Contractors who wash facades want to reach the upper floors of low-rise buildings without a lift or ropes. They need a hose-fed spray drone, supplied by their own pump on the ground, that one person can carry in a van and set up by hand. Packing down, unpacking and changing batteries must need no tools. If one battery fails, the drone must still be able to land under power. It works outdoors in its own spray, with detergent in the water.

We sell from a catalogue to cleaning firms and hire companies, so spare parts must be easy to fit. Our works cost should stay below €4,500. We assemble in-house and have a small machine shop. Regular suppliers offer castings, composites, sheet metal, mouldings in plastic and rubber, springs, electronics, coatings and welded work.

| Need | Target or limit |
|---|---|
| Yearly volume | 600 |
| Jet | 15 l/min at 53 bar |
| Pressure that the water path must hold | 200 bar |
| Payload: spray equipment and hanging hose | 2.7 kg |
| Take-off mass with everything | 9 kg at most |
| Hose lifted | 12 m, taken as 0.1 kg/m filled |
| Spraying time on one charge | 30 min |
| Nozzle ahead of the foremost rotor tip | at least 350 mm |
| Knock on the nozzle, straight back | 75 N |
| Hose and nozzle threads | G1/8 |
| Heaviest nozzle that customers fit | 0.14 kg |
| Size ready to work, without hose | 1,750 x 1,400 x 500 mm (length, width, height) |
| Protection | IP45 |

## Design

## What the jet and the hose demand

At 53 bar the water leaves at about √(2 × 5.3 MPa / 1,000 kg/m³) = 103 m/s. At 0.25 kg/s that gives 26 N of recoil. A 9 kg aircraft weighs 88 N, so holding still against a level jet would take 92 N of thrust and a nose-down tilt of about 16 degrees. The motors must also climb and fight gusts, so I size each for 48 N, 192 N in all.

Of the 9 kg, I budget 6.3 kg for the aircraft and 0.9 kg for the spray kit. Twelve metres of hose add 1.2 kg.

## Four rotors, with a gap for the lance

Six rotors would fit the size limits with propellers of about 450 mm. Their disc area is 0.95 m², against 0.89 m² for four of 533 mm. That small gain costs two more arms at an estimated 0.42 kg each, most of the hose's weight. I take four, but the aircraft then can't fly on after losing a motor. That hazard stays open: can your customers work with barriers that keep everyone at least 12 m from the point below it? The controller must limit height to 12 m and speed to 3 m/s, and stop all motors when one fails. Neither barriers nor limits are in the model yet. The fall then lasts √(2 × 12 / 9.81) = 1.56 s and carries the aircraft 3 × 1.56 = 4.7 m. The jet's recoil can add 26 / 8.4 × 1.56² / 2 = 3.8 m, and the lance reaches 1.0 m ahead, which makes 9.5 m. The other 2.5 m are for wind, for the moment before the motors stop and for wreckage that bounces; a drop test must confirm them.

The motors hang under the arm tips, which leaves the tops free for aerials. The front motors stand 712 mm apart and the rear ones 612 mm. The wider front leaves 80 mm between the lance and each front propeller disc.

## A fixed lance on the centre line

A lance that swivels needs an actuator and a moving high-pressure seal. Mounted 300 mm to one side, it would also yaw the aircraft with 26 × 0.3 = 8 N m. A fixed lance on the centre line avoids both, and the whole aircraft aims it. The price is that the jet follows the tilt, so a steady hover sprays about 17 degrees downward.

The nozzle stands 796 mm ahead of the front clamp. Even if held rigidly there, a bare 6.35 x 0.7 mm stainless pipe would buckle at about 38 N, half the required knock. A 19.05 x 0.9 mm tube in 7075 aluminium, held the same way, reaches about 590 N. Used as the water pipe itself, it would carry some 0.25 kg of water, so I put the thin pipe inside it. At 200 bar that liner sees 20 × 4.95 / (2 × 0.7) = 71 MPa.

A slit collar at the tail takes the recoil. Two rubber-lined clamps, one under the belly and one on a boom ahead of the nose, hold the lance in line.

## Arms that fold past each other

A front arm is 317 mm from hinge to rotor, so 48 N bends its hinge with 15 N m. The 22 x 1 mm carbon tube sees 10.6 N m where it leaves its root, or 32 MPa over 331 mm³.

Folded flat, the two arms of a side would cross and collide. I cant the hinges by 18 degrees, so that the front arms fold downward and the rear ones upward. Each swings 100 degrees, and its tip ends about 196 mm from the centre line. Disc springs press on the hinge with 490 N, which gives about 0.8 N m of friction. While the aircraft stands on its skids, a folded arm needs only 0.07 N m. With the aircraft on its side it needs up to 1.3 N m, so a transport strap must be added. In flight a hand-turned M28 x 2 sleeve closes over the joint, and the wires pass inside.

## Rotor drive

The motors drive the propellers directly. Hovering at 9 kg, a rotor on the hose's side needs an estimated 0.74 N m at 3,340 rpm. The bought stator and magnet set is rated for 0.8 N m and peaks at 1.4 N m. Eight percent is too little margin on an estimate, so a heat run must show whether a larger set is needed. Thrust passes from the bell's hub to the inner ring of the lower 688 bearing, and the motor's flange pushes up on the pod's floor. An aluminium plate inside the pod leads the speed controller's heat into the motor base. The blades fold on their pivots and open by spin.

## A body that is also the clamp

Carbon plates would need six separate clamps, and side walls against spray. Two mouldings in PA6-GF30, belly and deck, do all of this. They part at the arms' axes and close on four arm sockets and two leg sockets with twenty M3 screws. Steel sleeves carry the screws' preload past the nylon. A peg from each half enters every arm socket and stops it from turning or pulling out.

Housing, tray and covers are PC-ABS. Foam gaskets close the seams, cloth covers the grilles, and drains open into covered grooves.

## Energy and its limit

Two packs, each a bought 12-cell block of 274 Wh in a moulded shell, slide in from behind, one each side of a narrow spine. Unequal upper and lower flanges let them in one way up only. One quarter-turn latch holds both. Ideal diodes join them, so a failed pack can't drain the other, and each arm has its own fuse.

Spraying at 9 kg draws an estimated 1,060 W. The 548 Wh are empty after 31 minutes. A third pack would add about 1.35 kg, more than the whole hose weighs, so I stay with two.

## Keeping the hose out of the propellers

The inlet elbow is locked 65 degrees downward. The hose loops to the left leg, where two hook-and-loop straps hold it, the second about 160 mm below the blades. Their backs are glued to the strut, so that they stay in place when open. There 1.2 kg of hose rolls the aircraft with 12 N × 0.165 m = 2.0 N m, which the left rotors make up.

The loop runs only about 50 mm from the rear left propeller. With 235 mm of hose between ends 200 mm apart, its middle could swing out by √(117.5² − 100²) = 62 mm, into the blades. A bent steel clip on the lance carrier therefore guides it near its middle. If the hose slid through the clip, all the slack could gather in one half: 141 mm of hose between ends 107 mm apart swings out by √(70.5² − 53.5²) = 46 mm, and the clip's play comes on top. Two polyurethane collars, 22 mm across and 2 g each, are therefore glued to the hose, one each side of the clip, so that each half keeps half the slack. Neither half can then swing out by more than about 37 mm, play in the clip included. The model doesn't draw the collars.

A 200 bar hand coupling joins the hose 120 mm below the second strap, too near for a loose end to reach the blades. It opens by hand once the pump is off, as the open nozzle lets the pressure out. The model draws the hose in one piece there, without the coupling.

## How 600 a year shapes the pieces

Each aircraft needs eight blades, four pods and two leg sockets, so moulds pay, and these pieces get draft. Pods and leg sockets part on a plane, the blades along their twisted surface. Highly loaded round pieces, such as hinges and motor bases, are turned from aluminium. Propeller hub, lance carrier and boom are laser-cut from one thickness of plate, 4.76 mm, which saves tooling and stock. Carbon tubes, motor sets, sensors and connectors are bought.

## Assembly and service

Motors and arms are built up first. The leg sockets and arms are laid in the belly, the arms are wired, and the deck closes over them. Housing, tray and covers follow, then legs, balanced propellers and the pressure-tested lance. A propeller comes off with two screws, a leg with one wing nut, once the hose's straps are open on the left one.

## Check against the brief

- **Jet:** to be tested; the orifice is laid out for 15 l/min at 53 bar. The pump must add about 0.02 × 12 / 0.005 × 0.8 = 38 bar for friction in 12 m of 5 mm hose. Whoever tends it stays outside the barriers, so about 12 m more hose lies on the ground. With the same bore that costs another 38 bar, and the liner takes 4. The pump must give 53 + 2 × 38 + 4 + 1 (for the height) = 134 bar, plus what elbow and coupling take, still below 200.
- **200 bar:** to be tested; the liner sees only 71 MPa, and hose, coupling and elbow are bought for 200 bar, but the brazed joints need a proof test.
- **Payload:** to be tested, and likely to be missed. The budget allows it without any margin, 6.3 + 2.7 = 9.0 kg. I now estimate 7.6 kg with the spray kit, not 7.2 kg. If weighing confirms it, the payload is missed by about 0.4 kg. Would 2.3 kg do? Kit and hose take 0.9 + 1.2 = 2.1 kg, and the heaviest nozzle up to 0.14 kg more. That leaves 0.06 kg, of which the hose's clip, collars and straps take 0.02 kg. The coupling and the second receiver must be weighed before 2.3 kg is promised.
- **Take-off mass and hose:** to be tested; 8.4 kg with 12 m of hose, or 8.8 kg on the heavier estimate. The heaviest nozzle, the clip, the collars and the straps make that 8.96 kg, and coupling and second receiver still come on top. Only 0.04 kg is left for them; anything more must come off aircraft or kit.
- **Spraying time:** missed in practice. Thirty minutes leaves 3 percent in the packs; with a fifth in reserve it is 25 minutes. Larger packs would cost still more payload; would 25 minutes do?
- **Nozzle ahead of rotor tips:** met, 436 mm against 350 mm.
- **Knock:** to be tested. The lance is far from buckling, even with some give in its rubber-lined clamps, but the collar's grip is unproven.
- **Threads:** met, G1/8 at both ends.
- **Heaviest nozzle:** met; 0.14 kg adds 1.1 N m at the front clamp, or 5 MPa in the lance, which yields at about 500 MPa.
- **Size:** met, 1,572 x 1,245 x 415 mm, within 1,750 x 1,400 x 500 mm.
- **IP45:** to be tested. The pods' seams rely on sealant applied by hand. Detergent can crack PC-ABS under stress: the covers need a soak test with their screws tight, or another plastic.
- **No tools:** met. Arms and blades fold, packs change, and supply hose and legs come off by hand, the left leg once its straps are open. The lance and its short piece of hose need tools, but stay on. One person can carry the 7.2 to 7.6 kg, about 1.2 m long when folded.
- **Landing on one pack:** to be tested; 20 to 25 A then comes from a single pack.
- **Volume:** 600 a year suits the moulds and plate work chosen.
- **Spare parts:** partly missed. Propellers and legs change quickly, but a motor has to be unsoldered, and an arm comes out only with housing and deck off. Motor plugs and an arm joint that opens from outside must be designed.
- **Cost:** not costed; quotes, moulds spread over 600 a year and assembly hours must be added up against €4,500 before release. The fixed lance, shared plate, moulded frame and bought tubes serve it.

Two more points stay open. The arms' first vibration modes are estimated at 32 and 37 Hz, below hovering speed, so the rotors pass through them on starting; a tap test must confirm this. In flight the motors are stopped by radio alone, as there is no wired stop. A second receiver with its own transmitter must be able to stop all four without the flight board. That need is missed so far: what the receiver cuts on the power board, what it does when its own signal fails and where its aerial goes have to be worked out. Until then the barriers guard against a fall, but not against motors that keep running.

The model that follows doesn't have the second receiver yet. It must be settled before you release the design.

design.py (build123d, millimetres) builds the pieces and their assembly, and ends with product, the parts list, where each made piece names the folder of its shop programs. Its other words: bodies: what moves as one, the first standing still; joins: how the copies of a body hold; joints: a tree, each at 0 in the pose drawn; stops: copies that meet at the end of a range; followers: pushed along until they touch; order: each copy with the way it comes from, and how far; show: about six seconds of the product at work; carries: the load of its use; yearly: how many are made in a year; spec: the ratings, loads, sizes and flows of such a product; drives: what moves each axis; tools: tool points with their payload; balances: it walks, flies, swims or balances; harnesses: wires and cables with their ends, holds and runs, cut to length. Part 1 of 4:

FILE: design.py
"""Hose-fed facade cleaning quadcopter: x along the lance, y to the left, skids on z = 0."""
import math
from functools import cache

from build123d import *


ADD, CUT = Mode.ADD, Mode.SUBTRACT
SIDES = (1, -1)  # left, right
DRAFT = math.tan(math.radians(0.75))

# Arms, in the order front left, front right, rear left, rear right
ARM_Z = 286
FRONT_MOTOR, REAR_MOTOR = (305, 356), (-297, 306)
FRONT_HINGE, REAR_HINGE = (138, 86), (-125, 76)
FOLD, CANT = 100, 18  # the front arms fold downward and the rear ones upward, so that they cross
TUBE_D, TUBE_WALL = 22, 1
SOCKET_D, SOCKET_BACK, SOCKET_FRONT, SOCKET_BORE = 38, -40, 7, 23
SHANK_D, SHANK_L, PEG_HOLE = 26, 36, 4.5
PEG_DEPTHS = (14.5, 20.5)  # left arms, right arms
PEG_D, PEG_REACH, PEG_LEAD, PEG_BRACE = 4.35, 2, 0.6, (2, 16)  # a peg of each frame half goes through the shank's wall, braced by crossed ribs
TROUGH_D, TROUGH_OUT, TROUGH_BACK, TROUGH_END = 25.1, 30.9, -35, 30
HOLLOW_D, HOLLOW_END, GROMMET_SEAT, GROMMET_DEPTH = 33, -12, TUBE_D - 2 * TUBE_WALL, 27
LOCK_THREAD, LOCK_PITCH, LOCK_TURNS = 28, 2, 18
ROOT_D, ROOT_BORE, ROOT_BACK, ROOT_END, ROOT_SEAT_D, TUBE_START = 25, 19, -7.5, 96, TUBE_D + 0.2, 58
ROOT_HOLLOW, ROOT_HOLLOW_X = 21, 20
DOWEL_D, DOWEL_L, DOWEL_HOLE, ROOT_DOWEL = 2.5, 4, 2.55, TUBE_START + 7  # a dowel clocks each bonded tube
WINDOW_W, WINDOW_END = 13, 16  # the leads cut the corner of the folded hinge here
SLOT_END = -(ROOT_D / 2 + SOCKET_D / 2 * math.sin(math.radians(FOLD - 90))) / math.cos(math.radians(FOLD - 90))
PIN_D, BUSH_D, BUSH_L, BUSH_FLANGE, CHEEK, SPOT_D = 5, 7, 4.2, 0.8, 17, 12
FRICTION_D, PIN_HEAD, PIN_WASHER, PIN_THREAD = 11, 1.5, 1, 6
DISC_D, DISC_BORE, DISC_T, DISC_RISE, DISCS = 10, 5.2, 0.5, 0.1, 2  # nested disc springs DIN 2093 A 10, pressed down from a rise of 0.25
SLEEVE_BACK, SLEEVE_END, SLEEVE_D, SLEEVE_BORE, RELIEF = 8, 52, 36.5, 31, 3.5

# Motor pod and motor, about the rotor's axis at the height of the arm, x outward
POD_BOTTOM, POD_FLOOR = -20, -17.5
POD_BASE = [(0, -24, 32, 24.5), (-17, -23.6, 31.6, 24.1), (POD_BOTTOM, -22, 30, 22.5)]  # z, back, front, half width
POD_COVER = [(0, -24, 32, 24.5), (6, -23.7, 31.8, 24.2), (12, -22.4, 31.5, 23.4), (18, -17.5, 31, 21), (24, -7, 30, 16.5), (30, 5.5, 28.5, 11.5)]
POD_COVER_ROOM = [(0, -22, 30, 22.5), (5.5, -21.7, 29.8, 22.2), (11, -20.6, 29.5, 21.5), (16.5, -16, 29.1, 19.4), (22, -6.5, 28.3, 15.6), (27.5, 5.5, 27, 10.8)]
NECK_D, NECK_END, TUBE_END, TUBE_PEG, TUBE_PEG_HOLE = 27, -46, -24, -36, 4
POD_SCREWS, EAR_D, EAR_TOP, EAR_DEPTH = [(x, s * y) for x, y in ((-33, 16.5), (-18, 21), (2, 27.4)) for s in SIDES], 7.4, 4, 5.8
POD_SEAT_D = TUBE_D + 0.2
MAST_X, MAST_FOOT, MAST_TOP, MAST_D, MAST_BORE = 17, 30, 39, 16, 12
AERIAL_TOP, DISH_D, DISH_TOP, DOME_TOP, DOME_SCREW_R, PATCH_Z = 115, 56, 47, 76, 27, 46
LENS_X, LENS_W, LENS_LOW, LENS_HIGH = 27.5, 12, -9, 19
MOTOR_D, BELL_FACE, MOTOR_CIRCLE, LEAD_X, LEAD_HOLE, SPIGOT_D = 68, -45, 30, 16.5, 6.5, 24
STATOR_D, STATOR_BORE, STATOR_TOP, STACK, SLOTS, MAGNETS = 60, 22, -28.5, 9, 24, 28
RING_BORE, RING_TOP, RING_BOTTOM = 65, -27.5, -44
SHAFT_D, BEARING_D, BEARING_W, BEARING_Z, PILOT_D = 8, 16, 5, (-25, -39), 11  # bearing 688
VENT_D, VENT_R, VENTS, BELL_T = 9, 22, 8, 4.5  # the blade screws end under two of the vents
SEAT_D, SEAT_T, PAD_T, BOARD_T = 40, 3.04, 1, 1.6
ESC_HOLES, ESC_OUTLINE, SEAT_END, JOINT_ROOM = [(0, 16.5), (0, -16.5)], (8, 41), 15.5, 4.4
SUPPLY_PADS, PHASE_PADS = [(-9.5, s * 2.7) for s in SIDES], [(1.5, k * 4.8) for k in (1, 0, -1)]
SHIM_D, SHIM_T = 5, 0.8  # the controller is screwed down on two shims, which leaves its pad squeezed by a fifth
ESC_Z = POD_FLOOR + SEAT_T + SHIM_T

# Propeller, 533 x 254
PIVOT_R, HUB_SCREW_R, PLATE_T, CLAMP_T, BLADE_T, WASHER_T, BLADE_BUSH_D = 20, 12, 4.76, 1.9, 4.4, 0.5, 7
BUSH_PILOT, BUSH_SINK, LAG_STOP_D, LAG_STOP_STEM = 5.5, 9, 13, 7
BLADE_Z = BELL_FACE - PLATE_T - WASHER_T - BLADE_T / 2
BUSH_SPAN = (-BLADE_T / 2 - 2 * WASHER_T, BLADE_T / 2 + WASHER_T)  # blade, two washers and, below them, a wave spring
BLADE = [(24.5, 15, 3.6, 0), (36, 18, 3.8, 3), (52, 28, 3.9, 15), (72, 42, 3.8, 24), (95, 50, 3.6, 23), (125, 50, 3.3, 18),
         (160, 44, 2.9, 14), (200, 35, 2.4, 11.5), (235, 26, 2, 10), (255, 19, 1.7, 9), (266.5, 10, 1.4, 8.5)]  # radius, chord, thickness, angle

# Body: the frame is a belly and a deck that part at the arms' axes and clamp all six sockets
BELLY_Z, DECK_Z, TRAY_Z, COVER_Z, TOP_Z = 263, 306, 390, 406, 412
TAIL_X, CHIN_X, HULL_Y, FRAME_WALL, WALL = -120, 135, 68, 2.4, 2
BELLY_LEVELS = [(BELLY_Z, 10), (270.5, 0.25), (ARM_Z, 0)]  # z, inset
BELLY_ROOM = [(BELLY_Z + FRAME_WALL, 11), (271.5, 2.7), (ARM_Z, FRAME_WALL)]
DECK_LEVELS = [(ARM_Z, 0), (DECK_Z - 2, 0.4), (DECK_Z, 2.2)]
DECK_ROOM = [(ARM_Z, FRAME_WALL), (DECK_Z - 3.4, 2.8), (DECK_Z - FRAME_WALL, 3.8)]
SADDLE_RIB, SADDLE_SCREW, SADDLE_HALF = 25, 12, 18.5
ARM_RIBS, SEAT_GRIP = (9.5, 25.5, 33.5), 0.04  # the frame closes on its bosses, and wall and ribs are then tight on each arm's shank
CHIN_CORE_Z = 269  # the foremost bosses stand on the chin's slope, and their core holes end a wall above it
WELL_FLOOR, LIMITER_FLANGE = 2.5, 0.6  # a steel sleeve leads each frame screw's preload past the nylon
BELLY_DRAINS, HOUSING_DRAINS, DRAIN_D = [(-76, 0), (15, 0)], [(26, s * 47) for s in SIDES], 2.5
HATCH, COAMING = (34, 26, 78), 3  # cable way through deck and housing (x, length, width), and the rim that keeps water from it
TRAY_HATCH = (47, 48, 96)
BULKHEAD_X, FLANK_Y, NOSE_X, NOSE_Y, CHEEK_X = (16, 15), (68, 80), (133.5, 135), (54, 66), 96  # at the deck, at the tray
SPINE_Y, SPINE_TAIL_Y, SPINE_TAIL_X = (9, 10), (7.6, 8.6), (-118.5, -119.5)
TRAY_X, TRAY_Y = 78, 82
FOAM_T, FOAM_GAP, MESH_T, CAP_GAP, BUFFER, BUFFER_RIM = 1, 0.7, 0.5, 0.35, (26, 48, 4), 6
SEAL_D, SEAL_T, SEAL_GAP = 31, 2, 1.25  # between each socket's shoulder and the frame
RIM_Z, HOUSING_TOP = COVER_Z - FOAM_GAP, TRAY_Z - FOAM_GAP
TRAY_LEVELS = [(TRAY_Z, 0.6), (TRAY_Z + 2, 0.3), (RIM_Z, 0)]
TRAY_ROOM = [(TRAY_Z + WALL, WALL + 0.3), (RIM_Z, WALL)]
COVER_LEVELS = [(COVER_Z, 0), (COVER_Z + 2, 0.03), (TOP_Z - 1, 4), (TOP_Z, 8)]
COVER_ROOM = [(COVER_Z - 1.2, 3.3), (COVER_Z + 1.6, 3.5), (TOP_Z - 3, 5), (TOP_Z - WALL, 8.5)]
CAP_LEVELS = [(TRAY_Z, 0), (TRAY_Z + 2, 0.4), (TRAY_Z + 8, 5), (TRAY_Z + 12, 14)]
CAP_ROOM = [(TRAY_Z - 2.2, 3.6), (TRAY_Z + 2, 3.8), (TRAY_Z + 6.3, 6.5), (TRAY_Z + 10, 15)]
GRILLE_X, GRILLE_Z, GRILLE_PITCH, GRILLE_HOLES, GRILLE_D = 33, 348, 4, (6, 16), 2.6
PILLARS, PILLAR_L = [(-104, 0), (-30, 0), (58, 57), (58, -57), (87, 58), (87, -58)], 80  # the last two hold the nose cap
COVER_SCREWS = [(x, s * 60) for x in (-98, -20, 67) for s in SIDES]
BATTERY_X, BATTERY_Y, BATTERY_Z, BATTERY_W, BATTERY_H, BATTERY_WALL = (-120.45, 13), 46, 348, 71, 80, 1.5  # a pack fills its bay, from the latch to the squeezed buffer
BATTERY_L = BATTERY_X[1] - BATTERY_X[0]
FLANGES, RAIL_PLAY, RAIL_END, HEADROOM = ((1.8, 3), (2.6, 1.5)), 0.3, 12.6, 0.6  # height and half width, lower and upper: a pack goes in one way up only
TONGUE, TONGUE_PLAY, PACK_SOCKET, FINGER_D = (8, 18), 0.5, (13, 23), 5
DIMPLES, DIMPLE_PITCH, DIMPLE_X = (8, 13), 4.5, 106
LATCH_X, LATCH_L, LATCH_W, LATCH_T, LATCH_BOSS, LUG_R, LUG_H, LUG_ARC = -120.2, 56, 18, 4, 8, 6.4, 2.6, 45
LATCH_DISC = (16, 8.2, 0.4, 0.2)  # disc spring DIN 2093 C 16, pressed down from a rise of 0.5: it keeps the latch seated against both buffers
DETENT_R, PLUNGER, PLUNGER_COLLAR, BALL_D, BALL_Z = 6.6, (4, 10.7), (4.6, 1), 3, -0.8
POWER_BOARD, POWER_AT, POWER_HOLES = (100, 70), (6, 0, 274), [(x, s * 30) for x in (-34, 36) for s in SIDES]
FLIGHT_BOARD, FLIGHT_AT, FLIGHT_HOLES = (66, 98), (84, 0, 318), [(x, s * 44) for x in (-28, 28) for s in SIDES]
SIDE_BASE, END_BASE, SHORT_BASE, SENSOR_T, EYE_D, RANGER_D = 120, 90, 44, 10, 8, 4.5  # stereo bases
SIDE_SENSOR_X, RIM_SENSOR_Z, NOSE_SENSOR_Z, CAMERA_Z = 6, 399, 378, 352
SENSOR_FACE, CAMERA_FACE, LENS_D, STOP_BOSS = 11.4, (29, 20), 14, 4  # a unit is screwed up to two bosses, which leaves its gasket squeezed
RADIO, RADIO_Z, SINK = (54, 50, 9), 358, (44, 30, 13)
BEACON_D, BUTTON_D, LAMP_BODY = 12, 12, 16

# Legs
HIP_Y, SKID_Y, SKID_Z, SKID_D, SKID_L, CAP_L = 79, 188, 12, 16, 322, 22
LEG_L = math.hypot(SKID_Y - HIP_Y, ARM_Z - SKID_Z)
LEG_ANGLE = math.degrees(math.atan2(SKID_Y - HIP_Y, ARM_Z - SKID_Z))
HIP_D, HIP_L, HIP_END, LEG_THREAD, PLUG_D = 27, 25, 42, 28, 20  # along the leg from the hip
PLUG_TOP, PLUG_COLLAR, STRUT_TOP, PLUG_END, KEY_W, KEY_END = 12, 45, 71, 101, 3.175, 22
LEG_LOCK = (28, 49)
TEE_L, TEE_D, TEE_NECK, TEE_SEAT, GLUE_GAP = 42, 22, 44, 16, 0.12
PLUG_DOWEL, TEE_DOWEL = (STRUT_TOP + PLUG_END) / 2, (TEE_SEAT + TEE_NECK) / 2

# Lance
LANCE_Z, LANCE_D, LANCE_WALL, LANCE_X = 235, 19.05, 0.9, (-163, 940)
LINER_D, LINER_WALL, LINER_X, BUSH_FIT = 6.35, 0.7, (-147, 932), 17.1
G18, G18_PITCH = 9.728, 0.907  # pipe thread G1/8
HOLDER_X, NOZZLE_L, NOZZLE_AF, ORIFICE = (922, 997), 11, 11.112, 2.38
TIP_X, TIP_D, TIP_EARS, TIP_EAR_Y, TIP_EAR_H = (822, 976), 25, (18, 133), 16, 4.4
CLAMP_X, CLAMP_L, CLAMP_W, CLAMP_BORE, CLAMP_Y, CLAMP_EAR = (55, 212), 16, 37, 21, 14, 7.4
RUBBER_TUBE = (CLAMP_BORE + 0.1, 1.3)  # diameter, wall
INLET_X, INLET_L, INLET_BORE = -153, 24, 19.1
INLET_SCREWS = [(INLET_X + s * INLET_L / 4, 0) for s in SIDES]
CARRIER_Z, CARRIER_W = BELLY_Z - PLATE_T, 16
CARRIER_SCREWS = [(-104, 0), (-50, 14), (-50, -14), (32, 14), (32, -14)]
BOOM_X, BOOM_Y, BOOM_SCREWS = (104, 166), 34, [(109, 0), (126, 8), (126, -8)]
HOSE_D, ELBOW_DROOP = 8, 65
HOSE_X, STRAPS_Z, STRAP_W, STRAP_T = (TUBE_D + HOSE_D) / 2 + 0.1, (112, 232), 10, 1.5  # the hose beside the left strut, and its straps down the leg
HOSE_EYE, EYE_BORE, STRIP_W, STRIP_T = (64, 201), 18, 8, 1.5  # the clip guides the hose's loop here (y, z)


# ---------------------------------------------------------------- places

def frame(origin, z, x=None):
    return Plane(origin=origin, x_dir=x, z_dir=z).location


def spot(place, x=0, y=0, z=0):
    return [round(v, 3) for v in (place * Pos(x, y, z)).position]


def way(place, x=0, y=0, z=0):
    return [round(v, 6) for v in (place * Pos(x, y, z)).position - place.position]


def polar(r, angle):
    return r * math.cos(math.radians(angle)), r * math.sin(math.radians(angle))


def on_wall(low, high, z, out):
    """A place on a leaning wall between two of its points, z outward and y up the wall."""
    low, high = Vector(low), Vector(high)
    along = Vector(0, 0, 1).cross(Vector(out))
    return frame(low + (high - low) * ((z - low.Z) / (high.Z - low.Z)), along.cross(high - low), along)


HERE, FLIP, ALONG_X, ALONG_Y = Location(), Rot(180, 0, 0), Plane.YZ.location, Rot(-90, 0, 0)
ARMS = [((h[0], s * h[1]), (m[0], s * m[1])) for h, m in ((FRONT_HINGE, FRONT_MOTOR), (REAR_HINGE, REAR_MOTOR)) for s in SIDES]
ARM_L = [math.dist(h, m) for h, m in ARMS]
ARM_AT = [Pos(*h, ARM_Z) * Rot(0, 0, math.degrees(math.atan2(m[1] - h[1], m[0] - h[0]))) for h, m in ARMS]
HINGE_AT = [a * Rot(roll, 0, 0) for a, roll in zip(ARM_AT, (-CANT, 180 + CANT, 180 - CANT, CANT))]
PIN_AT = [h if way(h, z=1)[2] > 0 else h * FLIP for h in HINGE_AT]  # heads down
POD_AT = [a * Pos(length, 0, 0) for a, length in zip(ARM_AT, ARM_L)]
SPIN = (-1, 1, 1, -1)  # seen from above, 1 is anticlockwise
ROTOR_AT = [p * Rot(0, 0, 90) for p in POD_AT]
PIVOT_AT = [[p * Rot(0, 0, a) * Pos(PIVOT_R, 0, BLADE_Z) for a in (0, 180)] for p in ROTOR_AT]
MOTOR_SCREWS = [polar(MOTOR_CIRCLE / 2, 45 + 90 * k) for k in range(4)]
DOME_SCREWS = [polar(DOME_SCREW_R, 60 + 120 * k) for k in range(3)]
SIDE_AT = [Rot(0, 0, 0), Rot(0, 0, 180)]
LEG_AT = [s * Pos(0, HIP_Y, ARM_Z) * Rot(180 + LEG_ANGLE, 0, 0) for s in SIDE_AT]  # z down the leg
FOOT_AT = [leg * Pos(0, 0, LEG_L) * FLIP for leg in LEG_AT]
SHANK_AT = Rot(90 - LEG_ANGLE, 0, 0) * FLIP * Pos(0, 0, HIP_Y - HULL_Y)  # in the leg socket: z into the frame
ARM_SADDLES, LEG_SADDLES = [a * Pos(SOCKET_BACK, 0, 0) for a in ARM_AT], [s * Pos(0, HULL_Y, ARM_Z) * Rot(0, 0, 90) for s in SIDE_AT]
SADDLES = ARM_SADDLES + LEG_SADDLES
PEG_AT = [p * Pos(-depth, 0) for p, depth in zip(ARM_SADDLES, 2 * PEG_DEPTHS)]
FRAME_SCREWS = [spot(p, -depth, s * SADDLE_HALF)[:2] for saddles, depths in ((ARM_SADDLES, ARM_RIBS[::2]), (LEG_SADDLES, [SADDLE_SCREW])) for p in saddles for depth in depths for s in SIDES]
BATTERY_AT = [frame((BATTERY_X[0], s * BATTERY_Y, BATTERY_Z), (0, 1, 0), (1, 0, 0)) for s in SIDES]
LATCH_AT = frame((LATCH_X, 0, BATTERY_Z), (-1, 0, 0), (0, 1, 0))
DETENT_AT = LATCH_AT * Pos(0, DETENT_R)
GRILLE_AT = [on_wall((GRILLE_X, s * FLANK_Y[0], DECK_Z), (GRILLE_X, s * FLANK_Y[1], TRAY_Z), GRILLE_Z, (0, s, 0)) for s in SIDES]
FAN_RISE, FAN_SCREWS = 4 * GRILLE_PITCH, [(10, 10), (-10, -10)]
FAN_AT = GRILLE_AT[0] * Pos(0, FAN_RISE, -MESH_T)
CAMERA_AT, NOSE_SENSOR_AT = [on_wall((NOSE_X[0], 0, DECK_Z), (NOSE_X[1], 0, TRAY_Z), z, (1, 0, 0)) for z in (CAMERA_Z, NOSE_SENSOR_Z)]
*CONTACT_AT, RADIO_AT = [on_wall((BULKHEAD_X[0], y, DECK_Z), (BULKHEAD_X[1], y, TRAY_Z), z, (-1, 0, 0))
                         for y, z in ((BATTERY_Y, BATTERY_Z), (-BATTERY_Y, BATTERY_Z), (0, RADIO_Z))]
SIDE_SENSOR_AT = [on_wall((SIDE_SENSOR_X, s * (TRAY_Y - 0.3), TRAY_Z + 2), (SIDE_SENSOR_X, s * TRAY_Y, RIM_Z), RIM_SENSOR_Z, (0, s, 0)) for s in SIDES]
TAIL_SENSOR_AT = on_wall((TAIL_X + 0.3, 0, TRAY_Z + 2), (TAIL_X, 0, RIM_Z), RIM_SENSOR_Z, (-1, 0, 0))
UP_SENSOR_AT, DOWN_SENSOR_AT = Pos(4, 0, TOP_Z) * Rot(0, 0, 90), Pos(54, -44, BELLY_Z + FRAME_WALL - WALL) * FLIP
BEACON_AT = [Pos(-76, 24, TOP_Z), Pos(-66, -16, BELLY_Z + FRAME_WALL - WALL) * FLIP]
BUTTON_AT, IMU_AT = Pos(-76, -24, TOP_Z), Pos(-52, 0, TRAY_Z + WALL)
INSIDE = Pos(0, 0, -WALL)  # from a wall's outer face to the unit behind it
SEALED = INSIDE * Pos(0, 0, -FOAM_GAP)  # and to the back of a squeezed gasket
CAMERA_SCREWS, CONTACT_SCREWS, RANGERS = [(10.5, 0), (-10.5, 0)], [(0, 15), (0, -15)], [(4, 0), (-4, 0)]
RADIO_SCREWS = [(s * 22, y) for s in SIDES for y in (-18, 18)]
LANCE_AT = Pos(0, 0, LANCE_Z) * ALONG_X


def sensor_screws(base):
    return [(s * (base / 2 - 9), 0) for s in SIDES]


# ---------------------------------------------------------------- features

def turned(profile, at=HERE, mode=ADD):
    """Revolves (radius, z) points about z."""
    with BuildSketch(Plane.XZ, mode=Mode.PRIVATE) as section:
        Polygon(*profile, align=None)
    add(at * revolve(section.sketch, Axis.Z, mode=Mode.PRIVATE), mode=mode)


def pegs(places, d, z0, z1, mode=ADD, draft=DRAFT, at=HERE):
    """Round bosses or holes, d across at z0 and narrowing toward z1."""
    h, base = abs(z1 - z0), Plane(origin=(0, 0, z0), x_dir=(0.8, 0.6, 0), z_dir=(0, 0, z1 - z0))
    peg = Solid.make_cone(d / 2, d / 2 - draft * h, h, base) if draft else Solid.make_cylinder(d / 2, h, base)
    add([at * Pos(*p) * peg for p in places], mode=mode)


def holes(places, d, z0, z1, at=HERE):
    pegs(places, d, z0, z1, CUT, 0, at)


def rod(d, z0, z1, at=HERE, mode=ADD):
    pegs([(0, 0)], d, z0, z1, mode, 0, at)


def block(length, width, z0, z1, at=HERE, mode=ADD, r=0):
    with BuildSketch(Plane.XY.offset(z0), mode=Mode.PRIVATE) as outline:
        RectangleRounded(length, width, r) if r else Rectangle(length, width)
    add(at * extrude(outline.sketch, z1 - z0, mode=Mode.PRIVATE), mode=mode)


def plan(corners, z, inset=0):
    """A wire at height z through anticlockwise corners (x, y, radius), moved in by inset."""
    edges, arcs = [], []
    for before, (x, y, r), after in zip(corners[-1:] + corners, corners, corners[1:] + corners):
        p = Vector(x, y, z)
        a, b = (p - Vector(*before[:2], z)).normalized(), (Vector(*after[:2], z) - p).normalized()
        turn = math.atan2(a.cross(b).Z, a.dot(b))
        p += Vector(0, 0, 1).cross(a + b).normalized() * (inset / math.cos(turn / 2))
        r = max(r - math.copysign(inset, turn), min(r, 1), r / 3) if r else 0
        reach = r * math.tan(abs(turn) / 2)
        arcs.append((p - a * reach, p + (b - a).normalized() * (r / math.cos(turn / 2) - r), p + b * reach, r))
    for arc, following in zip(arcs, arcs[1:] + arcs):
        edges += [Edge.make_three_point_arc(*arc[:3])] if arc[3] else []
        edges.append(Edge.make_line(arc[2], following[0]))
    return Wire(edges)


def stacked(corners, levels):
    """A body through one outline at several (z, inset)."""
    return Solid.make_loft([plan(corners, z, inset) for z, inset in levels], ruled=True)


def both_sides(left):
    """An anticlockwise outline from its left half, given from front to back."""
    return left + [(x, -y, r) for x, y, r in left[::-1]]


def ribs(places, length, width, z0, z1, mode=ADD, r=0):
    """Drafted ribs, pads or windows, full size at z0."""
    rib = stacked(both_sides([(length / 2, width / 2, r), (-length / 2, width / 2, r)]), [(z0, 0), (z1, abs(z1 - z0) * DRAFT)])
    add([p * rib for p in places], mode=mode)


def oval_body(rows, ruled=False):
    """A body through ellipses (z, back, front, half width)."""
    return Solid.make_loft([Wire([Edge.make_ellipse((front - back) / 2, half, Plane(origin=((front + back) / 2, 0, z), x_dir=(1, 0, 0), z_dir=(0, 0, 1)))])
                            for z, back, front, half in [(z, b, f, min(h, (f - b) / 2)) for z, b, f, h in rows]], ruled)


def sensor_holes(at, base, screws=True):
    holes([(s * base / 2, 0) for s in SIDES], EYE_D + 0.3, 1, -WALL - 0.1, at)
    holes(RANGERS, RANGER_D + 0.3, 1, -WALL - 0.1, at)
    if screws:
        holes(sensor_screws(base), 2.3, 1, -WALL - 0.1, at)


# ---------------------------------------------------------------- body

def hull_outline():
    """Eight sides: each corner face is square to its arm."""
    def corner(saddle, axis, value):
        p, t = spot(saddle), way(saddle, y=1)
        k = (value - p[axis]) / t[axis]
        return p[0] + k * t[0], p[1] + k * t[1], 8
    front, rear = SADDLES[0], SADDLES[2]
    return both_sides([corner(front, 0, CHIN_X), corner(front, 1, HULL_Y), corner(rear, 1, HULL_Y), corner(rear, 0, TAIL_X)])


HULL = hull_outline()
TRAY = both_sides([(TRAY_X, TRAY_Y, 4), (TAIL_X, TRAY_Y, 14)])


def housing_outline(z, inset):
    at = lambda pair: pair[0] + (pair[1] - pair[0]) * (z - DECK_Z) / (TRAY_Z - DECK_Z)
    return plan(both_sides([(at(NOSE_X), at(NOSE_Y), 12), (CHEEK_X, at(FLANK_Y), 30), (at(BULKHEAD_X), at(FLANK_Y), 3),
                            (at(BULKHEAD_X), at(SPINE_Y), 1.5), (at(SPINE_TAIL_X), at(SPINE_TAIL_Y), 3)]), z, inset)


def housing_body(inset, z0, z1):
    """The avionics bay and the spine between the batteries; it flares upward."""
    return Solid.make_loft([housing_outline(z0, inset), housing_outline(z1, inset)], ruled=True)


def cap_body(levels, back):
    """The nose cap slopes at its front and sides; its back stands against the tray."""
    return Solid.make_loft([plan(both_sides([(NOSE_X[1], NOSE_Y[1], 12), (CHEEK_X, FLANK_Y[1], 30),
                                             (TRAY_X + back + (z - TRAY_Z) * DRAFT * 2 - inset, FLANK_Y[1], 1)]), z, inset) for z, inset in levels], ruled=True)


def saddle_levels(floor):
    """From the arms' axes: the foot of ribs and pegs in a frame half's floor, and where a peg's lead-in begins."""
    side = math.copysign(1, floor - ARM_Z)
    return floor - ARM_Z + side * 0.5, side * (SHANK_D / 2 - PEG_REACH)


def saddle_walls(floor):
    """In the room of a frame half: the ribs and the two webs of each socket, and the cross that braces each arm's clocking peg."""
    z, top = saddle_levels(floor)
    for saddles, depths, thickness in ((ARM_SADDLES, ARM_RIBS, 2.6), (LEG_SADDLES, [SADDLE_RIB], 2.2)):
        ribs([p * Pos(-depth, 0) for p in saddles for depth in depths], thickness, 2 * SADDLE_HALF + 2.2, z, 0, CUT)
        ribs([p * Pos(-depths[-1] / 2, s * SADDLE_HALF) for p in saddles for s in SIDES], depths[-1], 1.9, z, 0, CUT)
    ribs(PEG_AT, *PEG_BRACE, z, top, CUT)
    ribs([p * Pos(-(ARM_RIBS[0] + ARM_RIBS[1]) / 2, 0) for p in ARM_SADDLES], ARM_RIBS[1] - ARM_RIBS[0], PEG_BRACE[0], z, top, CUT)


def seats(start, end):
    """Round for the arms' shanks; square, with their draft, for those of the legs."""
    high, wide = SHANK_D / 2, SHANK_D / 2 + 0.3
    corner = wide - high * DRAFT, high * (1 - DRAFT)
    half = [(wide, 0), corner, (0, high), (-corner[0], corner[1])]
    square = stacked([(s * x, s * y, 0) for s in SIDES for x, y in half], [(start, 0), (end, 0)])
    bore = Solid.make_cylinder(high - SEAT_GRIP, end - start, Plane.XY.offset(start))
    return [p * ALONG_X * bore for p in ARM_SADDLES] + [p * ALONG_X * square for p in LEG_SADDLES]


def saddle_seats(floor):
    """The six seats, and the pegs that stand out of those of the arms and hold them against twist and pull."""
    add(seats(-SHANK_L, 1), mode=CUT)
    z, top = saddle_levels(floor)
    tip, foot_r, top_r = top - math.copysign(PEG_LEAD, z), PEG_D / 2 + (abs(z) - SHANK_D / 2) * DRAFT, PEG_D / 2 - PEG_REACH * DRAFT
    for at in PEG_AT:
        turned([(0, z), (foot_r, z), (top_r, top), (top_r - PEG_LEAD, tip), (0, tip)], at)


def drains(places, floor, z, length, width, shift=HERE):
    """Holes in a floor, each into a groove that the piece below covers, so that no spray has a straight way in."""
    holes(places, DRAIN_D, z, floor)
    ribs([Pos(*p) * shift for p in places], length, width, z - 0.5, z + 0.9, CUT, 1.5)


@cache
def make_belly():
    floor = BELLY_Z + FRAME_WALL
    posts = [(POWER_AT[0] + x, y) for x, y in POWER_HOLES]
    foremost = [p for p in FRAME_SCREWS if p[0] > CHIN_X - 10]
    with BuildPart() as room:
        add(stacked(HULL, BELLY_ROOM))
        saddle_walls(floor)
        pegs(FRAME_SCREWS, 7.8, floor - 0.5, ARM_Z, CUT)
        ribs([Pos(x + 4, y) for x, y in foremost], 5, 4.4, floor - 0.5, ARM_Z, CUT)  # ties the foremost bosses to the chin
        pegs(posts, 6, floor - 0.5, POWER_AT[2], CUT)
        pegs(CARRIER_SCREWS, 7.6, floor - 0.5, BELLY_Z + 8.3, CUT)
    with BuildPart() as belly:
        add(stacked(HULL, BELLY_LEVELS))
        ribs([Pos(0, s * 53.5) for s in SIDES], 114, 5, BELLY_Z + 0.5, BELLY_Z - 1.2, r=2)  # rubbing strips
        add(room.part, mode=CUT)
        saddle_seats(floor)
        holes(FRAME_SCREWS, 4, ARM_Z, ARM_Z - 6)
        for bosses, end in (([p for p in FRAME_SCREWS if p not in foremost], floor + 1), (foremost, CHIN_CORE_Z)):
            pegs(bosses, 3.6, ARM_Z - 6, end, CUT)
        pegs(posts, 2.4, POWER_AT[2], floor, CUT)
        holes(CARRIER_SCREWS, 4, BELLY_Z, BELLY_Z + 6.5)
        sensor_holes(DOWN_SENSOR_AT, SHORT_BASE)
        holes(sensor_screws(SHORT_BASE), 4.6, 0, 1, DOWN_SENSOR_AT)
        rod(BEACON_D + 0.3, 1, -WALL - 0.1, BEACON_AT[1], CUT)
        drains(BELLY_DRAINS, floor, BELLY_Z, 4, CARRIER_W + 6)
    return belly.part


def hatch_ring(inner, outer, z0, z1, mode=ADD):
    """A flat ring round the coaming, from and to so far outside it."""
    with BuildSketch(Plane.XY.offset(z0), mode=Mode.PRIVATE) as outline, Locations((HATCH[0], 0)):
        for grow, how in ((outer, ADD), (inner, CUT)):
            RectangleRounded(*[size + COAMING + 2 * grow for size in HATCH[1:]], 6.5 + grow, mode=how)
    extrude(outline.sketch, z1 - z0, mode=mode)


@cache
def make_deck():
    roof = DECK_Z - FRAME_WALL
    with BuildPart() as room:
        add(stacked(HULL, DECK_ROOM))
        saddle_walls(roof)
        pegs(FRAME_SCREWS, 10.4, roof + 0.5, ARM_Z, CUT)
        pegs(PILLARS + BOOM_SCREWS, 7.4, roof + 0.5, DECK_Z - 8.3, CUT)
    with BuildPart() as deck:
        add(stacked(HULL, DECK_LEVELS))
        rails = [Pos((RAIL_END - 72) / 2, s * BATTERY_Y + k * (FLANGES[0][1] + RAIL_PLAY + 1)) for s in SIDES for k in SIDES]
        ribs(rails, RAIL_END + 72, 2, DECK_Z - 0.5, BATTERY_Z - BATTERY_H / 2, r=0.8)
        hatch_ring(-0.5, 2.8, DECK_Z - FOAM_GAP, DECK_Z, CUT)
        ribs([Pos(HATCH[0], 0)], HATCH[1] + COAMING, HATCH[2] + COAMING, DECK_Z - 1, DECK_Z + COAMING, r=6.5)
        add(room.part, mode=CUT)
        saddle_seats(roof)
        pegs(FRAME_SCREWS, 7.5, DECK_Z, ARM_Z + WELL_FLOOR, CUT)
        holes(FRAME_SCREWS, 3.9, ARM_Z, ARM_Z + WELL_FLOOR)
        holes(PILLARS + BOOM_SCREWS, 4, DECK_Z, DECK_Z - 6.5)
        ribs([Pos(HATCH[0], 0)], *HATCH[1:], roof - 0.1, DECK_Z + COAMING, CUT, 5)
        extrude(Face(plan(HULL, ARM_Z, -1), [plan(HULL, ARM_Z, FRAME_WALL + 0.2)]), FOAM_GAP, (0, 0, 1), mode=CUT)  # room for the rim's gaskets
    return deck.part


def latch_arc(middle, angle, width, height, at=HERE, mode=ADD):
    """An arc about the latch's axis: its stop lug, or the groove for it."""
    with BuildSketch(mode=Mode.PRIVATE) as arc:
        SlotArc(Edge.make_circle(LUG_R, start_angle=middle - angle / 2, end_angle=middle + angle / 2), width)
    add(at * extrude(arc.sketch, height, (0, 0, 1), mode=Mode.PRIVATE), mode=mode)


@cache
def make_housing():
    floor = DECK_Z + WALL
    posts = [(FLIGHT_AT[0] + x, y) for x, y in FLIGHT_HOLES]
    grille = [spot(g * p, z=-WALL / 2) for g in GRILLE_AT for p in GridLocations(GRILLE_PITCH, GRILLE_PITCH, *GRILLE_HOLES)]
    with BuildPart() as housing:
        add(housing_body(0, DECK_Z, HOUSING_TOP))
        ribs([g * Pos(-s * 15, 0) for g, s in zip(GRILLE_AT, SIDES)], 2.4, 72, -0.5, 1.5, r=1)  # rain lip ahead of each grille
        ribs([LATCH_AT * Pos(0, 1)], 15, 19, -2.5, 0, r=7.3)
        rod(LATCH_BOSS, 0, LATCH_T + 0.6, LATCH_AT)
        latch_arc(270, LUG_ARC, 2, LUG_H, LATCH_AT)
        add(housing_body(WALL, floor, TRAY_Z), mode=CUT)
        pegs(posts, 6, floor - 0.5, FLIGHT_AT[2])
        pegs(posts, 2.4, FLIGHT_AT[2], floor, CUT)
        holes(PILLARS, 3.4, DECK_Z, floor)
        block(*[size + COAMING + 0.6 for size in HATCH[1:]], DECK_Z, floor, Pos(HATCH[0], 0), CUT, 6.8)
        ribs([Pos(BOOM_X[0] + 13, 0)], 31, 2 * (BOOM_Y + WALL) + 0.8, floor - 0.5, floor + PLATE_T + 0.2)  # a closed tunnel over the boom
        ribs([Pos(BOOM_X[0] + 19.5, 0)], 40, 2 * BOOM_Y + 0.8, DECK_Z - 1, DECK_Z + PLATE_T + 0.2, CUT)
        holes([(x, z, -y) for x, y, z in grille], GRILLE_D, -2, 2, Plane.XZ.location)
        sensor_holes(NOSE_SENSOR_AT, END_BASE)
        rod(14.4, 1, -WALL - 0.1, CAMERA_AT, CUT)
        holes(CAMERA_SCREWS, 2.3, 1, -WALL - 0.1, CAMERA_AT)
        holes(RADIO_SCREWS, 2.3, 1, -WALL - 0.1, RADIO_AT)
        for c in CONTACT_AT:
            block(TONGUE[0] + 0.4, TONGUE[1] + 0.4, -WALL - 0.1, 1, c, CUT, 1)
            holes(CONTACT_SCREWS, 2.3, 1, -WALL - 0.1, c)
        rod(4, LATCH_T + 0.6, -4, LATCH_AT, CUT)
        rod(PLUNGER[0], 0, -4.5, DETENT_AT, CUT)
        rod(PLUNGER_COLLAR[0] + 0.1, 0, -PLUNGER_COLLAR[1], DETENT_AT, CUT)
        drains(HOUSING_DRAINS, floor, DECK_Z, 16, 4, Pos(-5.5, 0))
    return housing.part


@cache
def make_sensor_tray():
    floor = TRAY_Z + WALL
    with BuildPart() as tray:
        add(stacked(TRAY, TRAY_LEVELS))
        add(stacked(TRAY, TRAY_ROOM), mode=CUT)
        (height, half), top = FLANGES[1], BATTERY_Z + BATTERY_H / 2 + HEADROOM
        for back, front, wall, z0, z1, mode in ((6, 0, 2, TRAY_Z + 0.5, top, ADD), (1, 2, 2, floor - 0.5, top + height + WALL, ADD), (-3, -2, 0, top, top + height, CUT)):  # the packs' upper rails
            x0, x1 = TAIL_X + back, RAIL_END + front
            ribs([Pos((x0 + x1) / 2, s * BATTERY_Y) for s in SIDES], x1 - x0, 2 * (half + RAIL_PLAY + wall), z0, z1, mode, 0.8)
        pegs(PILLARS[:4], 7, TRAY_Z + 0.5, DECK_Z + WALL + PILLAR_L)
        pegs(COVER_SCREWS, 6.2, floor - 0.5, COVER_Z)
        pegs(COVER_SCREWS, 2.4, COVER_Z, floor, CUT)
        ribs([UP_SENSOR_AT * Pos(s * 18, 0) for s in SIDES], 1.5, 12, floor - 0.5 - TOP_Z, -WALL - SENSOR_T)
        for seat in (BEACON_AT[0], BUTTON_AT):
            pegs([(0, 0)], 13, floor - 0.5 - TOP_Z, -WALL - FOAM_GAP - 5, at=seat)
            pegs([(0, 0)], 10, -WALL - FOAM_GAP - 5, floor - TOP_Z, CUT, at=seat)
        holes(PILLARS[:4], 3.4, TRAY_Z - 3, floor)
        block(*TRAY_HATCH[1:], TRAY_Z, floor, Pos(TRAY_HATCH[0], 0), CUT, 6)
        for at in SIDE_SENSOR_AT:
            sensor_holes(at, SIDE_BASE)
        sensor_holes(TAIL_SENSOR_AT, END_BASE)
    return tray.part


@cache
def make_top_cover():
    with BuildPart() as cover:
        add(stacked(TRAY, COVER_LEVELS))
        add(stacked(TRAY, [(COVER_Z - 1.2, WALL + 0.3), (COVER_Z, WALL + 0.2)]))  # lip
        add(stacked(TRAY, COVER_ROOM), mode=CUT)
        pegs(COVER_SCREWS, 9.4, TOP_Z - 1, COVER_Z)
        pegs(COVER_SCREWS, 6.3, TOP_Z, COVER_Z + 2.5, CUT)
        holes(COVER_SCREWS, 3.2, COVER_Z, COVER_Z + 2.5)
        sensor_holes(UP_SENSOR_AT, SHORT_BASE)
        rod(BEACON_D + 0.3, 1, -WALL - 0.1, BEACON_AT[0], CUT)
        rod(BUTTON_D + 0.3, 1, -WALL - 0.1, BUTTON_AT, CUT)
    return cover.part


@cache
def make_nose_cap():
    seat = DECK_Z + WALL + PILLAR_L
    with BuildPart() as cap:
        add(cap_body(CAP_LEVELS, CAP_GAP))
        add(cap_body([(TRAY_Z - 2.2, WALL + 0.6), (TRAY_Z, WALL + 0.2)], 0.8))  # lip
        add(cap_body(CAP_ROOM, CAP_GAP + WALL), mode=CUT)
        pegs(PILLARS[4:], 9.6, CAP_LEVELS[-1][0] - 1, seat)
        pegs(PILLARS[4:], 6.6, CAP_LEVELS[-1][0], seat + 4, CUT)
        holes(PILLARS[4:], 3.4, seat, seat + 4)
    return cap.part


PACK_LEAN = BATTERY_H / 2 * (BULKHEAD_X[0] - BULKHEAD_X[1]) / (TRAY_Z - DECK_Z)  # the front leans as the bulkhead does, and squeezes the buffer evenly
BATTERY_PLAN = [(BATTERY_L + PACK_LEAN, BATTERY_H / 2, 4), *both_sides([(0, BATTERY_H / 2, 9)]), (BATTERY_L - PACK_LEAN, -BATTERY_H / 2, 4)]
BATTERY_LEVELS = [(0, 0), (BATTERY_W / 2 - 5, 0.45), (BATTERY_W / 2 - 1.5, 2), (BATTERY_W / 2, 5.5)]
BATTERY_ROOM = [(0, BATTERY_WALL), (BATTERY_W / 2 - 5.4, 1.95), (BATTERY_W / 2 - 2.7, 3.2), (BATTERY_W / 2 - BATTERY_WALL, 5.9)]
SHELL_PEGS = [(x, s * (BATTERY_H / 2 + 0.2)) for x in (20, BATTERY_L - 16) for s in SIDES]


@cache
def battery_half():
    """Shell and lid, welded rim to rim, close a pack; their flanges run in the rails."""
    flank = BATTERY_W / 2
    with BuildPart() as half:
        add(stacked(BATTERY_PLAN, BATTERY_LEVELS))
        for s, (height, width) in zip(SIDES, FLANGES):
            ribs([Pos(BATTERY_L / 2 + 2, s * BATTERY_H / 2)], BATTERY_L - 16, 2 * height, 0, width, r=1.5)
        ribs([Pos(10 + 4 * k, 0) for k in range(3)], 2.2, 50, flank + 0.5, flank - 0.5, CUT, 0.8)  # the finger grip is sunk, so that it passes the open latch
        pegs([spot(p, DIMPLE_X) for p in GridLocations(DIMPLE_PITCH, DIMPLE_PITCH, *DIMPLES)], 2.4, flank, flank - 0.4, CUT, 1)
        add(stacked(BATTERY_PLAN, BATTERY_ROOM), mode=CUT)
        ribs([Pos(BATTERY_L, 0)], 8, PACK_SOCKET[1] + 0.4, -1, PACK_SOCKET[0] / 2 + 0.1, CUT)  # the socket is potted in this notch
    return half.part


@cache
def make_battery_shell():
    with BuildPart() as shell:
        add(battery_half())
        pegs(SHELL_PEGS, 1.2, 0, -0.6)
    return shell.part


@cache
def make_battery_lid():
    with BuildPart() as lid:
        add(battery_half())
        mirror(about=Plane.XZ, mode=Mode.REPLACE)
        holes(SHELL_PEGS, 1.4, 0, 0.7)
    return lid.part


@cache
def make_battery_latch():
    with BuildPart() as latch:
        ribs([HERE], LATCH_L, LATCH_W, 0, LATCH_T, r=8)
        ribs([Pos(s * 18, 0) for s in SIDES], 17, 2.8, LATCH_T - 0.5, 13, r=1.2)  # wings
        latch_arc(225, 88 + LUG_ARC, 2.4, LUG_H + 0.3, mode=CUT)  # a quarter turn between the stops
        seat = BALL_D / math.sqrt(2) + BALL_Z
        for angle in (90, 0):  # the detent's ball drops in when it is shut, and when it is open
            turned([(0, 0), (seat, 0), (0.3, seat - 0.3), (0, seat - 0.3)], Pos(*polar(DETENT_R, angle)), CUT)
        rod(LATCH_BOSS + 0.25, 0, LATCH_T, mode=CUT)
    return latch.part


SINK_FINS, SINK_FIN, SINK_BASE = 7, 1.2, 3


def make_heat_sink():
    length, width, height = SINK
    with BuildPart() as sink:
        with BuildSketch(Plane.YZ):
            Rectangle(width, SINK_BASE, align=(Align.CENTER, Align.MIN))
            with GridLocations((width - SINK_FIN) / (SINK_FINS - 1), 0, SINK_FINS, 1):
                Rectangle(SINK_FIN, height, align=(Align.CENTER, Align.MIN))
        extrude(amount=length / 2, both=True)
    return sink.part


def make_damping_pad():
    with BuildPart() as pad:
        block(24, 24, 0, 3, r=3)
    return pad.part


def make_cover_gasket():
    with BuildPart() as gasket:
        extrude(Face(plan(TRAY, 0), [plan(TRAY, 0, WALL)]), FOAM_T, (0, 0, 1))
    return gasket.part


def make_nose_seal():
    with BuildPart() as seal:
        block(152, 3.5, 0, FOAM_T)
    return seal.part


def make_housing_gasket():
    with BuildPart() as gasket:
        extrude(Pos(0, 0, -HOUSING_TOP) * Face(housing_outline(HOUSING_TOP, 0), [housing_outline(HOUSING_TOP, WALL)]), FOAM_T, (0, 0, 1))
    return gasket.part


def make_hatch_gasket():
    with BuildPart() as gasket:
        hatch_ring(0.3, 2.6, 0, FOAM_T)
    return gasket.part


def rim_gasket(k):
    """The k-th strip from the front on the belly's rim; each runs from one socket's shank to the next."""
    with BuildSketch() as strips:
        add(Face(plan(HULL, 0), [plan(HULL, 0, FRAME_WALL)]))
        with Locations([Pos(0, 0, -ARM_Z) * p for p in SADDLES]):
            Rectangle(10, SHANK_D, mode=CUT)
    with BuildPart() as gasket:
        extrude(strips.faces().filter_by(lambda f: f.center().Y > -1).sort_by(Axis.X)[-1 - k], FOAM_T, (0, 0, 1))
    return gasket.part


def make_chin_gasket():
    return rim_gasket(0)


def make_front_gasket():
    return rim_gasket(1)


def make_rear_gasket():
    return rim_gasket(2)


def make_tail_gasket():
    return rim_gasket(3)


def make_socket_seal():
    return ring(SEAL_D, SHANK_D, SEAL_T)


def make_leg_seal():
    with BuildPart() as seal:
        block(SEAL_D, SEAL_D, 0, SEAL_T, r=1)
        block(SHANK_D, SHANK_D, 0, SEAL_T, mode=CUT, r=0.3)
    return seal.part


def unit_gasket(face, screws, *openings):
    with BuildPart() as gasket:
        block(*face, 0, FOAM_T, r=2)
        for places, d in ((screws, STOP_BOSS + 0.2), *openings):
            holes(places, d, 0, FOAM_T)
    return gasket.part


def sensor_gasket(base):
    return unit_gasket((base + 12, SENSOR_FACE), sensor_screws(base), ([(s * base / 2, 0) for s in SIDES], EYE_D), (RANGERS, RANGER_D))


def make_side_sensor_gasket():
    return sensor_gasket(SIDE_BASE)


def make_end_sensor_gasket():
    return sensor_gasket(END_BASE)


def make_height_sensor_gasket():
    return sensor_gasket(SHORT_BASE)


def make_camera_gasket():
    return unit_gasket(CAMERA_FACE, CAMERA_SCREWS, ([(0, 0)], LENS_D))


def make_button_gasket():
    return ring(LAMP_BODY, BUTTON_D, FOAM_T)


def make_pack_buffer():
    """Seals the contact all round, and holds the pack back against the latch, so that its blades don't fret."""
    with BuildPart() as buffer:
        block(*BUFFER[:2], 0, BUFFER[2], r=BUFFER_RIM + 2)
        block(*[size - 2 * BUFFER_RIM for size in BUFFER[:2]], 0, BUFFER[2], mode=CUT, r=2)
    return buffer.part


def make_grille_mesh():
    """Water-repellent cloth behind a grille."""
    with BuildPart() as mesh:
        block(*[count * GRILLE_PITCH + 2 for count in GRILLE_HOLES], 0, MESH_T, r=1)
    return mesh.part


def make_fan_mesh():
    with BuildPart() as mesh:
        add(make_grille_mesh())
        holes([(x, y + FAN_RISE) for x, y in FAN_SCREWS], 2.3, 0, MESH_T)
    return mesh.part


def bare_board(size, screws):
    with BuildPart() as board:
        block(*size, 0, BOARD_T, r=3)
        holes(screws, 3.2, 0, BOARD_T)
    return board.part


def make_power_board():
    return bare_board(POWER_BOARD, POWER_HOLES)


def make_flight_board():
    return bare_board(FLIGHT_BOARD, FLIGHT_HOLES)


# ---------------------------------------------------------------- arm hinge

SHANK_END, SHOULDER_X, GROMMET_LAND = SOCKET_BACK - SHANK_L, SOCKET_BACK + SEAL_GAP, [SOCKET_BACK - GROMMET_DEPTH + s * 3 for s in SIDES]
SOCKET_SHANK = [(SHANK_D / 2 - 0.6, SHANK_END), (SHANK_D / 2, SHANK_END + 0.6), (SHANK_D / 2, SHOULDER_X), (SOCKET_D / 2 - 1, SHOULDER_X), (SOCKET_D / 2, SHOULDER_X + 1)]
SOCKET_NOSE = [(TROUGH_OUT / 2 - 0.8, TROUGH_END), (TROUGH_OUT / 2, TROUGH_END - 1.5), (TROUGH_OUT / 2, SOCKET_FRONT), (SOCKET_D / 2 - 1, SOCKET_FRONT)]


def make_arm_socket():
    """The trough is open toward +y, where the arm folds; the sleeve's skirt closes over it."""
    with BuildPart() as socket:
        turned([(SOCKET_BORE / 2, SHANK_END), *SOCKET_SHANK, (SOCKET_D / 2, SOCKET_FRONT - 1), *SOCKET_NOSE[::-1], (TROUGH_D / 2, TROUGH_END),
                (TROUGH_D / 2, HOLLOW_END), (HOLLOW_D / 2, HOLLOW_END), (HOLLOW_D / 2, TROUGH_BACK), (SOCKET_BORE / 2, TROUGH_BACK),
                (SOCKET_BORE / 2, GROMMET_LAND[0]), *[(GROMMET_SEAT / 2, x) for x in GROMMET_LAND]], ALONG_X)
        with BuildSketch(Plane.XZ):
            with Locations((SLOT_END + 40, 0)):
                SlotOverall(80, TROUGH_D)
        extrude(amount=-SOCKET_D, mode=CUT)
        rod(BUSH_D, -SOCKET_D, SOCKET_D, mode=CUT)
        for s in SIDES:
            rod(SPOT_D, s * CHEEK, s * SOCKET_D, mode=CUT)
        for depth, s in zip(PEG_DEPTHS, SIDES):
            holes([(SOCKET_BACK - depth, 0)], PEG_HOLE, -SHANK_D, SHANK_D, Rot(s * CANT, 0, 0))
    return socket.part


ROOT_NOSE = math.sqrt((ROOT_D / 2) ** 2 - ROOT_BACK ** 2)
ROOT_COLLAR = [(ROOT_D / 2, TROUGH_END + 1.5), (LOCK_THREAD / 2, TROUGH_END + 3), (LOCK_THREAD / 2, SLEEVE_END - 1.5), (ROOT_D / 2, SLEEVE_END)]  # M28 x 2
ROOT_INSIDE = [(ROOT_SEAT_D / 2 + 0.3, ROOT_END), (ROOT_SEAT_D / 2, ROOT_END - 0.3), (ROOT_SEAT_D / 2, TUBE_START), (ROOT_HOLLOW / 2, TUBE_START), (ROOT_HOLLOW / 2, ROOT_HOLLOW_X)]


def make_arm_root():
    with BuildPart() as root:
        with BuildSketch():
            with BuildLine():
                Polyline((0, ROOT_D / 2), *[(x, r) for r, x in ROOT_COLLAR], (ROOT_END - 0.4, ROOT_D / 2), (ROOT_END, ROOT_D / 2 - 0.4),
                         *[(x, r) for r, x in ROOT_INSIDE], (ROOT_HOLLOW_X, ROOT_BORE / 2), (ROOT_BACK, ROOT_BORE / 2), (ROOT_BACK, ROOT_NOSE))
                RadiusArc((ROOT_BACK, ROOT_NOSE), (0, ROOT_D / 2), ROOT_D / 2)
            make_face()
        revolve(axis=Axis.X)
        with BuildSketch(Plane.XZ):
            with Locations((WINDOW_END - 20, 0)):
                SlotOverall(40, WINDOW_W)
        extrude(amount=-ROOT_D, mode=CUT)
        rod(PIN_D, -ROOT_D, ROOT_D, mode=CUT)
        holes([(ROOT_DOWEL, 0)], DOWEL_HOLE, 0, ROOT_D)
    return root.part

PIN_R, PIN_SEAT = PIN_D / 2 + 0.012, CHEEK + BUSH_FLANGE
PIN_END = PIN_SEAT + WASHER_T + DISCS * DISC_T + DISC_RISE  # the shim is picked, in steps of 0.1, to leave the disc springs this height
PIN_SHANK = [(PIN_R - 0.3, PIN_END), (PIN_R, PIN_END - 0.3), (PIN_R, -PIN_SEAT)]


def make_hinge_pin():
    """Pressed in the root. Disc springs draw its head and its shim on to the bushes' flanges, whose friction holds the folded arm."""
    with BuildPart() as pin:
        turned([(0, PIN_END - PIN_THREAD - 1.75), (1.25, PIN_END - PIN_THREAD - 1), (1.25, PIN_END - PIN_THREAD), (1.5, PIN_END - PIN_THREAD), (1.5, PIN_END),
                *PIN_SHANK, (FRICTION_D / 2, -PIN_SEAT), (FRICTION_D / 2, -PIN_SEAT - PIN_HEAD), (0, -PIN_SEAT - PIN_HEAD)])
    return pin.part


BUSH_BORE = PIN_D + 0.1  # it closes by 0.04 when pressed in
HINGE_BUSH = [(BUSH_D / 2 - 0.28, BUSH_L), (BUSH_D / 2 + 0.02, BUSH_L - 0.3), (BUSH_D / 2 + 0.02, 0), (FRICTION_D / 2, 0), (FRICTION_D / 2, -BUSH_FLANGE)]


def make_hinge_bush():
    with BuildPart() as bush:
        turned([(BUSH_BORE / 2, BUSH_L), *HINGE_BUSH, (BUSH_BORE / 2, -BUSH_FLANGE)])
    return bush.part


@cache
def lock_sleeve_blank():
    """As moulded, along z; thread and bore are cut afterwards."""
    with BuildPart() as sleeve:
        turned([(SLEEVE_BORE / 2 - 0.3, SLEEVE_BACK), (SLEEVE_D / 2, SLEEVE_BACK), (SLEEVE_D / 2 - 0.4, TROUGH_END + 1), (16.3, TROUGH_END + 5), (16, SLEEVE_END - 1), (15.2, SLEEVE_END),
                (LOCK_THREAD / 2 - 1.6, SLEEVE_END), (LOCK_THREAD / 2 - 1.3, TROUGH_END - 0.3), (SLEEVE_BORE / 2 - 0.6, TROUGH_END - 0.3)])
        ribs([Rot(0, 0, 45 * k + 22.5) * Pos(16.1, 0) for k in range(8)], 2.6, 2.6, TROUGH_END + 1, SLEEVE_END - 3, r=0.8)  # grip
        ribs([Pos(s * 19.5, 0) for s in SIDES], 6, 4, SLEEVE_BACK, SLEEVE_BACK + 10, r=1.6)  # wings
    return sleeve.part


def make_lock_sleeve():
    with BuildPart() as sleeve:
        add(lock_sleeve_blank())
        rod(SLEEVE_BORE, SLEEVE_BACK, TROUGH_END, mode=CUT)
        rod(LOCK_THREAD, TROUGH_END, SLEEVE_END, mode=CUT)
    return sleeve.part


def tube(d, wall, z0, z1):
    with BuildPart() as piece:
        with BuildSketch(Plane.XY.offset(z0)):
            Circle(d / 2)
            Circle(d / 2 - wall, mode=CUT)
        extrude(amount=z1 - z0)
    return piece.part


def arm_tube(length):
    with BuildPart() as piece:
        add(tube(TUBE_D, TUBE_WALL, TUBE_START, length + TUBE_END))
        rod(TUBE_PEG_HOLE, -TUBE_D, TUBE_D, Pos(0, 0, length + TUBE_PEG) * Rot(90, 0, 0), CUT)  # the pod's pegs set it level
        for s in SIDES:  # the root's dowel, on a left and on a right arm
            rod(DOWEL_HOLE, -TUBE_D, TUBE_D, Pos(0, 0, ROOT_DOWEL) * Rot(0, 0, s * CANT) * ALONG_Y, CUT)
    return piece.part


def make_front_arm_tube():
    return arm_tube(ARM_L[0])


def make_rear_arm_tube():
    return arm_tube(ARM_L[2])


# ---------------------------------------------------------------- motor pod

LENS_AT = Pos(LENS_X, 0, 0) * ALONG_X


def lens_outline(grow):
    half = LENS_W / 2 + grow
    return [(half - 0.5, LENS_LOW - grow, 2.5), (half, 0, 0), (half - 0.8, LENS_HIGH + grow, 2.5), (0.8 - half, LENS_HIGH + grow, 2.5), (-half, 0, 0), (0.5 - half, LENS_LOW - grow, 2.5)]


def pod_half(outside, room, up, ear):
    """What base and cover share: the shell, half of the tube clamp, six ears and the lamp's notch."""
    rod(NECK_D, NECK_END, -12, ALONG_X * Rot(0, 0, -90 * up))
    split(bisect_by=Plane.XY, keep=Keep.TOP if up > 0 else Keep.BOTTOM)
    add(outside)
    ribs([Pos(x, y - math.copysign(2, y)) for x, y in POD_SCREWS], EAR_D, EAR_D + 4, 0, up * ear, r=EAR_D / 2 - 0.2)
    add(room, mode=CUT)
    rod(POD_SEAT_D, NECK_END, TUBE_END + 0.4, ALONG_X * Rot(0, 0, -90 * up), CUT)
    rod(TUBE_D - 2.2, TUBE_END, -8, ALONG_X * Rot(0, 0, -90 * up), CUT)
    pegs([(TUBE_PEG, 0)], TUBE_PEG_HOLE - 0.15, up * (TUBE_D / 2 + 0.5), up * (TUBE_D / 2 - 1.6))
    add(LENS_AT * stacked(lens_outline(0.1), [(-1, 0), (8, 0)]), mode=CUT)


POD_BASE_ROOM = [(0, -22, 30, 22.5), (POD_FLOOR, -21.6, 29.6, 22.1)]


@cache
def make_pod_base():
    with BuildPart() as base:
        pod_half(oval_body(POD_BASE, True), oval_body(POD_BASE_ROOM, True), -1, EAR_DEPTH)
        holes(POD_SCREWS, 1.8, 0, -EAR_DEPTH)
        holes(MOTOR_SCREWS, 3.4, POD_BOTTOM, POD_FLOOR)
        holes([(LEAD_X, 0)], LEAD_HOLE, POD_BOTTOM, POD_FLOOR)
        rod(SPIGOT_D + 0.2, POD_BOTTOM, POD_FLOOR, mode=CUT)
    return base.part


@cache
def make_pod_cover():
    with BuildPart() as cover:
        pod_half(oval_body(POD_COVER), oval_body(POD_COVER_ROOM), 1, EAR_TOP)
        holes(POD_SCREWS, 2.5, 0, EAR_TOP)
        pegs([(MAST_X, 0)], MAST_D, MAST_FOOT, MAST_TOP)
        pegs([(MAST_X, 0)], MAST_BORE, MAST_FOOT - 3, MAST_TOP, CUT)
    return cover.part
